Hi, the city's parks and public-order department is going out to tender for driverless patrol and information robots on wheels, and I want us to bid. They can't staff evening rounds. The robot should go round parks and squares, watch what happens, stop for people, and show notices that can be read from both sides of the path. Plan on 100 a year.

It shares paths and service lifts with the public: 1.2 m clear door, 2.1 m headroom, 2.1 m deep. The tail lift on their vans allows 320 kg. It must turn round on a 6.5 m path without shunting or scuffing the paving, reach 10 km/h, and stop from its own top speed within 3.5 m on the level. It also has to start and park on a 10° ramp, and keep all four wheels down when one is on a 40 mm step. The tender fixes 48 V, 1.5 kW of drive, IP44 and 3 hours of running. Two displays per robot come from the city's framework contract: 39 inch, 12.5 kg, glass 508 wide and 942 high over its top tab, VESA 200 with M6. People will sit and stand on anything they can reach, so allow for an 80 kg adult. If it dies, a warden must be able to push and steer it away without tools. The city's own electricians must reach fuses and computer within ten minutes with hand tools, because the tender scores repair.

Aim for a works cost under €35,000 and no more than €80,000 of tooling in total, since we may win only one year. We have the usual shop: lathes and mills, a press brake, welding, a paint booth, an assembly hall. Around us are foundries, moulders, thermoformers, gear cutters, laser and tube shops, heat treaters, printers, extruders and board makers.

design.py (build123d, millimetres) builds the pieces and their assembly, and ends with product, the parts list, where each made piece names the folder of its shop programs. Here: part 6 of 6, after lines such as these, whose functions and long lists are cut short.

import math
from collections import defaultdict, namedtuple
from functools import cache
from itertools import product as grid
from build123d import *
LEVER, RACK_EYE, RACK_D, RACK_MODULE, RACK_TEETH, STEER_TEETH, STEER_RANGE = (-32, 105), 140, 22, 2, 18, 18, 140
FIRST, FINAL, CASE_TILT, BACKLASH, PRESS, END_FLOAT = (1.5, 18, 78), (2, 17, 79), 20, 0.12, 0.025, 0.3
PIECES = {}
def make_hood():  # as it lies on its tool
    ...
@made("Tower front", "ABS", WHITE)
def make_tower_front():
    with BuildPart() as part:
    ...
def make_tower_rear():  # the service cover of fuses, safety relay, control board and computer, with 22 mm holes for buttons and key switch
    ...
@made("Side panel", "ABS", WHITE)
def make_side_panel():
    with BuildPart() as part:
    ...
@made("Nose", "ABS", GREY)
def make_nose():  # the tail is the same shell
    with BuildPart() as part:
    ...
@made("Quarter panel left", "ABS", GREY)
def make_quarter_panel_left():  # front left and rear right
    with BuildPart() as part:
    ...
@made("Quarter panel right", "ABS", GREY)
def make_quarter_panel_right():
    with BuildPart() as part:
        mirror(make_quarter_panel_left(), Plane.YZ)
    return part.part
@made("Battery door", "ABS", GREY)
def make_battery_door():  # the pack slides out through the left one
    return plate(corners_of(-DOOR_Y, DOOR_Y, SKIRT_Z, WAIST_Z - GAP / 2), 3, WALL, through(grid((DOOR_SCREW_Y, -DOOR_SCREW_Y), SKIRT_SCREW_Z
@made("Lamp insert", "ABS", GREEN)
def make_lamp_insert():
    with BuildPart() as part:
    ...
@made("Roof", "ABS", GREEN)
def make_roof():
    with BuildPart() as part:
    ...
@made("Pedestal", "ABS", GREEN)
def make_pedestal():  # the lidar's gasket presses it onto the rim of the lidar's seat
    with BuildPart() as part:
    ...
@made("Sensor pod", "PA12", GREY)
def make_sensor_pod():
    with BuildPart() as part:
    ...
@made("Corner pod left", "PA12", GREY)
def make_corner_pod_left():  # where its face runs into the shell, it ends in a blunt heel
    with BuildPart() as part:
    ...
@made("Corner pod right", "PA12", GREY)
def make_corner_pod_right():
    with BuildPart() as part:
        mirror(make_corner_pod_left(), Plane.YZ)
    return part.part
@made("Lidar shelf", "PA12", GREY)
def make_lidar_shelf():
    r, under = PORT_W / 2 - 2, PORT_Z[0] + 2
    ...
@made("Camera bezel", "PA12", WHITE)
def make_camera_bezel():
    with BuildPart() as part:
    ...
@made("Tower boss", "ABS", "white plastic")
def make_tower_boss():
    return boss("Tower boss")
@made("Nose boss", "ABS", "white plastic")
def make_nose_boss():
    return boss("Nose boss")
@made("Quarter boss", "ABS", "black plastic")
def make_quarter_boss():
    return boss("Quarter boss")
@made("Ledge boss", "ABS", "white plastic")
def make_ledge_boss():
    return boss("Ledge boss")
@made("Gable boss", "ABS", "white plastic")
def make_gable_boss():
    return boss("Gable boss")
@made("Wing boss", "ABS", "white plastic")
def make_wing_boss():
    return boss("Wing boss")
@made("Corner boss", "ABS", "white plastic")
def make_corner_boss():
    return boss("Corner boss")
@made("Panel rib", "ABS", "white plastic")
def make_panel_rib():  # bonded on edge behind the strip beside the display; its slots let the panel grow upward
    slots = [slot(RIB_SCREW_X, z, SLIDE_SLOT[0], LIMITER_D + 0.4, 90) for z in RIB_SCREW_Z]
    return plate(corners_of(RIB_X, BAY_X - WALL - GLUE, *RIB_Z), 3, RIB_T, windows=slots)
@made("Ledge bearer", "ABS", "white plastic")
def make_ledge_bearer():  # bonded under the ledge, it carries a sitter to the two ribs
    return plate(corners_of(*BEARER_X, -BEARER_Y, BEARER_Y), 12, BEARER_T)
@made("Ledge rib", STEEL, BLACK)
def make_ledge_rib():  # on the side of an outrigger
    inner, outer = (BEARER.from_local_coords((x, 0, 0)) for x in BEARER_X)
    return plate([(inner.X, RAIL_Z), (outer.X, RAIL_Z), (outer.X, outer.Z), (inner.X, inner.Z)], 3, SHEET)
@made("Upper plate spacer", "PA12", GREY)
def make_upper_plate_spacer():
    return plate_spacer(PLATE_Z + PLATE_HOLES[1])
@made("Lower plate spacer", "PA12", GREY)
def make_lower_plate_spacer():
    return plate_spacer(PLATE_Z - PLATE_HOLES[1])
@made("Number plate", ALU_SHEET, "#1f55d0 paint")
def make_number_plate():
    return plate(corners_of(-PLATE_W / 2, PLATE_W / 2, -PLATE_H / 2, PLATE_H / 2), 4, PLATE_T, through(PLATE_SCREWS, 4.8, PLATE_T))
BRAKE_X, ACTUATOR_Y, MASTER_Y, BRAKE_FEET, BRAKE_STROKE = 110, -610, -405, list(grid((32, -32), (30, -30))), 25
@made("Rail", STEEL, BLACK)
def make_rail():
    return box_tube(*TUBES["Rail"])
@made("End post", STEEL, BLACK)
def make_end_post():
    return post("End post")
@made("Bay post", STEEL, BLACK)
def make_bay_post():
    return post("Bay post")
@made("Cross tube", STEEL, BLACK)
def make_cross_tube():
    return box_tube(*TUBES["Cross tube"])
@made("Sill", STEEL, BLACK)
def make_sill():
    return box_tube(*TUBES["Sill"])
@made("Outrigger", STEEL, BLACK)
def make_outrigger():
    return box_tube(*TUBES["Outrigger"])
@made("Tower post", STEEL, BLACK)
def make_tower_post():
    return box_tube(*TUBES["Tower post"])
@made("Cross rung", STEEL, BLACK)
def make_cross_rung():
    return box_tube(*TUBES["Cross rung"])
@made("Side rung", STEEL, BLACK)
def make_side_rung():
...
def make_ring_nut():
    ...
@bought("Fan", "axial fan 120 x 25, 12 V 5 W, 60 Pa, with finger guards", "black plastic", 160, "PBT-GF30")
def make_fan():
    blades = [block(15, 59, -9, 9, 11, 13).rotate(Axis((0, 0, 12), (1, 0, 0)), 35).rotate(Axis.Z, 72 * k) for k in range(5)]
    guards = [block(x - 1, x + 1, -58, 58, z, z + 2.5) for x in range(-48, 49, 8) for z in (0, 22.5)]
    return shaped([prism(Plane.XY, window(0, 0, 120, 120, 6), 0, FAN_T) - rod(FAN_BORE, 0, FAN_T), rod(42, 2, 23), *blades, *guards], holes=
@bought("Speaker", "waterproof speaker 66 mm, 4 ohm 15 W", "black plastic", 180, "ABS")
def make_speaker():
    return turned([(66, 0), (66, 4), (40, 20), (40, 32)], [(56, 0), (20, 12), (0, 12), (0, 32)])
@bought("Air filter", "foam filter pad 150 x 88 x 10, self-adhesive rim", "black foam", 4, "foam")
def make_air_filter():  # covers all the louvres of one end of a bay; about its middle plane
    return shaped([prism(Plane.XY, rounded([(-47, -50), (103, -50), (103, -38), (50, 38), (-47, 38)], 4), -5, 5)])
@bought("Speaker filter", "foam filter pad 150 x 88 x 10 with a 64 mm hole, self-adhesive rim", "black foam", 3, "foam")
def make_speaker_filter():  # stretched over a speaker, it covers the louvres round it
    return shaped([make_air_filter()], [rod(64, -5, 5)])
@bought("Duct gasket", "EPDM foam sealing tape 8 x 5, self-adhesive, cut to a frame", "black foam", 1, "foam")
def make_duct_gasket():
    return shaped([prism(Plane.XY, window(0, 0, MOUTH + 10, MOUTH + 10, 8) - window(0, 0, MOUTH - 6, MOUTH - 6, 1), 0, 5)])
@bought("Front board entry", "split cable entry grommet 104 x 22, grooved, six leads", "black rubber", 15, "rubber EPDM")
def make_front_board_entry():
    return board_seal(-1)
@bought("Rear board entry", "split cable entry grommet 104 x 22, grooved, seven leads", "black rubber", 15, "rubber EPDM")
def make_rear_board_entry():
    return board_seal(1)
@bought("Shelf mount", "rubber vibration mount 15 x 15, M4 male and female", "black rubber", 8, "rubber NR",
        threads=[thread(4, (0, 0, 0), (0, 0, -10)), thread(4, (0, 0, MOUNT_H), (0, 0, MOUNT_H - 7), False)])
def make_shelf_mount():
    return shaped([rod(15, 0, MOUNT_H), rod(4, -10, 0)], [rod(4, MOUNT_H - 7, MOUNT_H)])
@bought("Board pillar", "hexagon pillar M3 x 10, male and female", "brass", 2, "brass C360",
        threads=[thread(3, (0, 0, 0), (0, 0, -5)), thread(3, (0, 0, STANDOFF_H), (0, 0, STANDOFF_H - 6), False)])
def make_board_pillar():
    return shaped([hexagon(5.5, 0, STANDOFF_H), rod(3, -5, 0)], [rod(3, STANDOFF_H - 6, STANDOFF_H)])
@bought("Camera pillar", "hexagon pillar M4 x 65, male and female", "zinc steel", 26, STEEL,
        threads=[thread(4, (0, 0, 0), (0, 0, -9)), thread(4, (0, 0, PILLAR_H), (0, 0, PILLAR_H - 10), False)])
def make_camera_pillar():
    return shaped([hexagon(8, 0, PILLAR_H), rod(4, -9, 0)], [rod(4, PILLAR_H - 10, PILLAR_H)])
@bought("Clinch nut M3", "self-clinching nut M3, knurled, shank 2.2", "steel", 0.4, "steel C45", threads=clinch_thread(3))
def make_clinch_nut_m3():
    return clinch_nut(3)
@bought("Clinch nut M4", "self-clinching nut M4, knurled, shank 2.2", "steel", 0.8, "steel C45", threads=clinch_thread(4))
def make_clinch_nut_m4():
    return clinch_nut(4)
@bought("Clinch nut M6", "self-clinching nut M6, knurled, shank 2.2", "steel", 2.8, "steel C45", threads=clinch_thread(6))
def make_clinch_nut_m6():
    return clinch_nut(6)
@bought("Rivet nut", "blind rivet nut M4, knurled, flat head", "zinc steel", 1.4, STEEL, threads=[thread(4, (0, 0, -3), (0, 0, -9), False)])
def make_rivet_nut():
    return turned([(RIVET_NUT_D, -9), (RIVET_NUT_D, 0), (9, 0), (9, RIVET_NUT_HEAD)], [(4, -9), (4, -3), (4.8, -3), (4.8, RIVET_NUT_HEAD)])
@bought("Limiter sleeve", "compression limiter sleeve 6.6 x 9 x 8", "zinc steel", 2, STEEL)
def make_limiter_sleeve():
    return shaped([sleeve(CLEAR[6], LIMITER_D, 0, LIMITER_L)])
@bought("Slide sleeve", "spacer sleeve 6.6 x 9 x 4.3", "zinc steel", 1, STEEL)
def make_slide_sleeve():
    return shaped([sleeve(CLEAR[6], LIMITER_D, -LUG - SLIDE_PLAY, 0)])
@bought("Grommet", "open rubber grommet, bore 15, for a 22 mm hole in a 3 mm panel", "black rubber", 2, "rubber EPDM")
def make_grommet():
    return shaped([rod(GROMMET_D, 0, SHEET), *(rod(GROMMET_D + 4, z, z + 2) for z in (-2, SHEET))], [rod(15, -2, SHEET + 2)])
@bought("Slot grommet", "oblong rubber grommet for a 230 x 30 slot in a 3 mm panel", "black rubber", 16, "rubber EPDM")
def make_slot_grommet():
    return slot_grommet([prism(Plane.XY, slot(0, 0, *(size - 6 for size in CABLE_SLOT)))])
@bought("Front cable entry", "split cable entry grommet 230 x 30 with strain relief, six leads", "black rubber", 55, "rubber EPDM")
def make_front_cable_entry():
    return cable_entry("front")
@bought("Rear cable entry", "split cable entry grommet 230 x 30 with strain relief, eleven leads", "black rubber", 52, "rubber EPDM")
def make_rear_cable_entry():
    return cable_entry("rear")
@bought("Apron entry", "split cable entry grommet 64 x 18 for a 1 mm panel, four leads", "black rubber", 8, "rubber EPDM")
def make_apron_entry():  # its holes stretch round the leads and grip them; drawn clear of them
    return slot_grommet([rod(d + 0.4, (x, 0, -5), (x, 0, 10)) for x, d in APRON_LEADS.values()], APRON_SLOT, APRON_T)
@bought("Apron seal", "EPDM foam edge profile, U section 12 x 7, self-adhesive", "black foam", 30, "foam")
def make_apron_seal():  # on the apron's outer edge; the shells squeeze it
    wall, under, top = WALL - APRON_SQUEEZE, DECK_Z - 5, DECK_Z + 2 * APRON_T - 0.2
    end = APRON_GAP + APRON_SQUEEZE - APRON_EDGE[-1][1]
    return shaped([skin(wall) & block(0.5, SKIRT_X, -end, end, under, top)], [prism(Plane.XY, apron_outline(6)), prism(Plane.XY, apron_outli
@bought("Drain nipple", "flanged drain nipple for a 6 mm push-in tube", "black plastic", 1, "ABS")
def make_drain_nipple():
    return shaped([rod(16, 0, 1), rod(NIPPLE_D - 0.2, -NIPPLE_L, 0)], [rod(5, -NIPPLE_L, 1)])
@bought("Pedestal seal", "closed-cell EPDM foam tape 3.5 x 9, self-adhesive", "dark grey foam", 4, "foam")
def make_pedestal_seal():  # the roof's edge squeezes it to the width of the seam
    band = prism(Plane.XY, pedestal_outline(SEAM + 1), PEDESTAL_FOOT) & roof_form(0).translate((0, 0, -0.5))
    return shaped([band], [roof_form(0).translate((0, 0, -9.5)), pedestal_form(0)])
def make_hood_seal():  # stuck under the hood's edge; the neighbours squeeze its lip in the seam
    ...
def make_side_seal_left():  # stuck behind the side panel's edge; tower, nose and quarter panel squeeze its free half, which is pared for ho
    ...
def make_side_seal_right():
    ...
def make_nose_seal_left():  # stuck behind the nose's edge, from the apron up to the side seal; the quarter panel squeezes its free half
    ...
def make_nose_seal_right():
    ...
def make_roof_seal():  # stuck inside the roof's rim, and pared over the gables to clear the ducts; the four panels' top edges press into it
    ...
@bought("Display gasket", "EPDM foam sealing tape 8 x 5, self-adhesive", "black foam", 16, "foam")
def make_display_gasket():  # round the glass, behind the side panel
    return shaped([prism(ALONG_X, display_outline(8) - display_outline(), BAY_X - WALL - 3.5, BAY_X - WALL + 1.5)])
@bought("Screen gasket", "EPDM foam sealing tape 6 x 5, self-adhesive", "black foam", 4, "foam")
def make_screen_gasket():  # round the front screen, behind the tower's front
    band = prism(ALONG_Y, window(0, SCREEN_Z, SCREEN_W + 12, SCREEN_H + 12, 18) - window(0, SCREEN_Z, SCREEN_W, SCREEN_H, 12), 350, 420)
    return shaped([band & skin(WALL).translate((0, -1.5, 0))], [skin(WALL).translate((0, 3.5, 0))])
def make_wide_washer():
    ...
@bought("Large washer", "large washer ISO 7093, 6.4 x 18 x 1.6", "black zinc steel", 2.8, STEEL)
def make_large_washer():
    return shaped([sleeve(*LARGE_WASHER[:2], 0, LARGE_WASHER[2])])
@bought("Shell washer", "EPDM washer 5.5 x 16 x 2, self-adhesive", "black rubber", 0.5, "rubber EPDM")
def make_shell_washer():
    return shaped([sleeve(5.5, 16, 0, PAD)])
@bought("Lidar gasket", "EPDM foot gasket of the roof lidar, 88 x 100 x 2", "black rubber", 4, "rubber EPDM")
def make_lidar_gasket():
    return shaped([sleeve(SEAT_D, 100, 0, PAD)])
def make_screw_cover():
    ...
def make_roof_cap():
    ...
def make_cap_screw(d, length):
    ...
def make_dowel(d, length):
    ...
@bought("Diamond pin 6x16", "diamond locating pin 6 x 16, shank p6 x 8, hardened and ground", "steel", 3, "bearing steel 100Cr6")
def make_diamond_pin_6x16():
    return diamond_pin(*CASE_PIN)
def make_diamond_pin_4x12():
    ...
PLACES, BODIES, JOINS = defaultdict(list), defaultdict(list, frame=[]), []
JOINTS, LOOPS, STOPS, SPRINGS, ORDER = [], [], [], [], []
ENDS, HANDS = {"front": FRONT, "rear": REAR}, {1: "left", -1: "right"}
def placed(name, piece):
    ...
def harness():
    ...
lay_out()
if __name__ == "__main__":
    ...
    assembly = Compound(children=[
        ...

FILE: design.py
        *placed("Lidar seat", make_lidar_seat()),  # Lidar seat
        *placed("Dowel 4x12", make_dowel(4, 12)),  # Dowel 4x12
        *placed("Diamond pin 4x12", make_diamond_pin_4x12()),  # Diamond pin 4x12
        *placed("Cap screw M5x25", make_cap_screw(5, 25)),  # Cap screw M5x25
        *placed("Antenna", make_antenna()),  # Antenna
        *placed("Tower rear", make_tower_rear()),  # Tower rear
        *placed("Stop button", make_stop_button()),  # Stop button
        *placed("Key switch", make_key_switch()),  # Key switch
        *placed("Back-off button", make_back_off_button()),  # Back-off button
        *placed("Ring nut", make_ring_nut()),  # Ring nut
        *placed("Hood", make_hood()),  # Hood
        *placed("Hood seal", make_hood_seal()),  # Hood seal
        *placed("Side seal left", make_side_seal_left()),  # Side seal left
        *placed("Side seal right", make_side_seal_right()),  # Side seal right
        *placed("Nose seal left", make_nose_seal_left()),  # Nose seal left
        *placed("Nose seal right", make_nose_seal_right()),  # Nose seal right
        *placed("Roof seal", make_roof_seal()),  # Roof seal
        *placed("Wide washer", make_wide_washer()),  # Wide washer
        *placed("Screw cover", make_screw_cover()),  # Screw cover
        *placed("Roof cap", make_roof_cap()),  # Roof cap
    ])

    product = {
        "name": "Wheeled patrol and service robot",
        "yearly": 100,

        "pieces": PIECES,
        "bodies": BODIES,
        # Sheets are stitch welded, the roof ribs all along. Screws in metal that have no lock nut go in with threadlocker, which no join names
        "joins": JOINS,
        "joints": JOINTS,
        "stops": STOPS,
        "loops": LOOPS,
        "springs": SPRINGS,
        "bends": [*([f"Roll buffer-{k}", "Axle beam-1"] for k in (1, 2)), *([f"Bump stop-{k}", f"Damper body-{k}"] for k in (1, 2, 3, 4))],
        "slings": [[f"Rack boot-{k}", "front beam", "rack"] for k in (1, 2)],  # each gaiter is clipped to both, and folds between them
        "couples": [
            {"follows": "rack", "drive": "steering", "ratio": -math.radians(RACK_MODULE * STEER_TEETH / 2), "between": ["Rack-1", "Steering pinion-1"]},
            {"follows": "countershaft", "drive": "drive", "ratio": -FINAL[2] / FINAL[1], "between": ["Countershaft-1", "Final wheel-1"]},
            {"follows": "drive rotor", "drive": "countershaft", "ratio": -FIRST[2] / FIRST[1], "between": ["Motor pinion-1", "Counter wheel-1"]},
            {"follows": "rear left wheel", "drive": "drive", "ratio": 1, "between": ["Side gear-1", "Differential cage-1"], "unit": True},
            {"follows": "rear right wheel", "drive": "drive", "ratio": 1, "between": ["Side gear-2", "Differential cage-1"], "unit": True}],
        "drives": [
            # The controller lowers the speed with the steering angle, to 0.25 g: 2.2 m/s on full lock
            {"joint": "drive", "by": ["Drive motor-1", "Drive rotor-1"], "rated": 90, "peak": 225, "speed": 890, "brake": True},
            # 1.27 N m rated and 2.5 N m peak, times 20, at 78 %
            {"joint": "steering", "by": ["Steering motor-1", "Steering shaft-1"], "rated": 19, "peak": 39, "speed": 200, "brake": True},
            {"joint": "brake", "by": ["Brake actuator-1", "Brake rod-1"], "rated": 1000, "peak": 1500, "speed": 85, "brake": True},
            {"joint": "pan", "by": ["Camera base-1", "Camera yoke-1"], "rated": 0.3, "peak": 0.5, "speed": 90},
            {"joint": "tilt", "by": ["Camera yoke-1", "Camera ball-1"], "rated": 0.3, "peak": 0.5, "speed": 60},
            {"joint": "roof lidar", "by": ["Roof lidar base-1", "Roof lidar rotor-1"], "rated": 0.02, "peak": 0.05, "speed": 3600},
            {"joint": "nose lidar", "by": ["Nose lidar-1", "Nose lidar rotor-1"], "rated": 0.005, "peak": 0.01, "speed": 3600}],
        "rolls": {"along": [0, -1, 0], "driven_by": "rear left wheel",
                  "wheels": [[f"{end} {hand} wheel", f"Tyre-{k}"] for k, (end, hand) in enumerate(grid(ENDS, HANDS.values()), 1)]},
        # 48 V, 107 A peak, from the battery through its service plug and the 100 A main fuse.
        #   Always live: key switch and battery relay's coil (2 A fuse), charge relay (20 A fuse); the socket is dead until a charger closes that relay.
        #   Behind the battery relay: both converters (20 A fuse), the precharge relay (5 A fuse) and two contactors in series.
        #   Behind the contactors: traction controller (motor phases 100 A, encoder, 24 V parking brake output)
        #   and steering driver (30 A fuse, motor with holding brake, encoder). The fused branches return by the fuse holder's minus bar.
        # 24 V, 20 A, from its converter through the fuse block: computer, two side displays, safety relay, and the brake actuator behind its buffer.
        #   The relay reads all three stop buttons, both safety edges, the remote receiver, the brake buffer's contact,
        #   and the switches of the charge socket and the release handle:
        #   it stays tripped while a plug is in or the handle is pulled, and reports the plug to the control board.
        #   Its instant contacts take the traction and steering torque off and run the brake actuator on.
        #   After 1 s its delayed contacts open both contactors and the parking brake's own lead, and nothing feeds the drives' link.
        #   A reset from the remote closes the precharge relay for 2 s, torque still off; the contactors follow only if all three feedback contacts
        #   were closed and the controller reports the link precharged.
        #   While the back-off button or the remote's is held, the relay mutes the one edge that is pressed, and allows 0.2 m/s away from it only.
        # 12 V, 15 A, from its converter through the fuse block: both lidars, ball camera with its pan and tilt motors, front screen, switch, router,
        #   navigation receiver (5 V to the antennas), amplifier (speakers), remote receiver, the control board, which switches lamps and fans,
        #   and the sensor controller, which fires the twelve ultrasonic sensors in turn. The fixed cameras are fed by the computer.
        # CAN is one line: control board (120 ohm), computer, steering driver, brake actuator, sensor controller, traction controller,
        #   and the battery's service plug (120 ohm). Ethernet: lidars, ball camera, router, receiver.
        # Leads of small loads have both poles in one jacket. Brake hoses and drain tubes are listed here too; plugs and ties are not drawn
        "cables": harness(),
        "order": ORDER,
        "tolerances": {"together": [["Lidar mast", "Lidar seat"]]},  # screwed together, reamed through both, and kept as a pair
        "show": [
            {"move": {"drive": 300, "roof lidar": 1440, "nose lidar": 1440}, "seconds": 1.5},
            {"move": {"drive": 420, "steering": 120, "pan": 80, "tilt": 30}, "seconds": 1},
            {"move": {"drive": 620, "steering": -120, "pan": -60, "tilt": 60}, "seconds": 1.7},
            {"move": {"drive": 720, "steering": 0, "pan": 0, "tilt": 0}, "seconds": 1},
            {"move": {"brake": BRAKE_STROKE}, "seconds": 0.4},
            {"light": True, "seconds": 0.6}],
        # IP44 holds for the bay above the decks: the shells shed rain, aprons and cable entries shut out the wheels' spray, and the louvres have filter pads.
        # What lies under the decks is bought sealed; above them, foam closes the shells' seams
        "spec": {"size": [998, 1840, 1907], "grams": 250000, "volts": 48, "watts": 1500, "ip": 44, "run_hours": 3}}
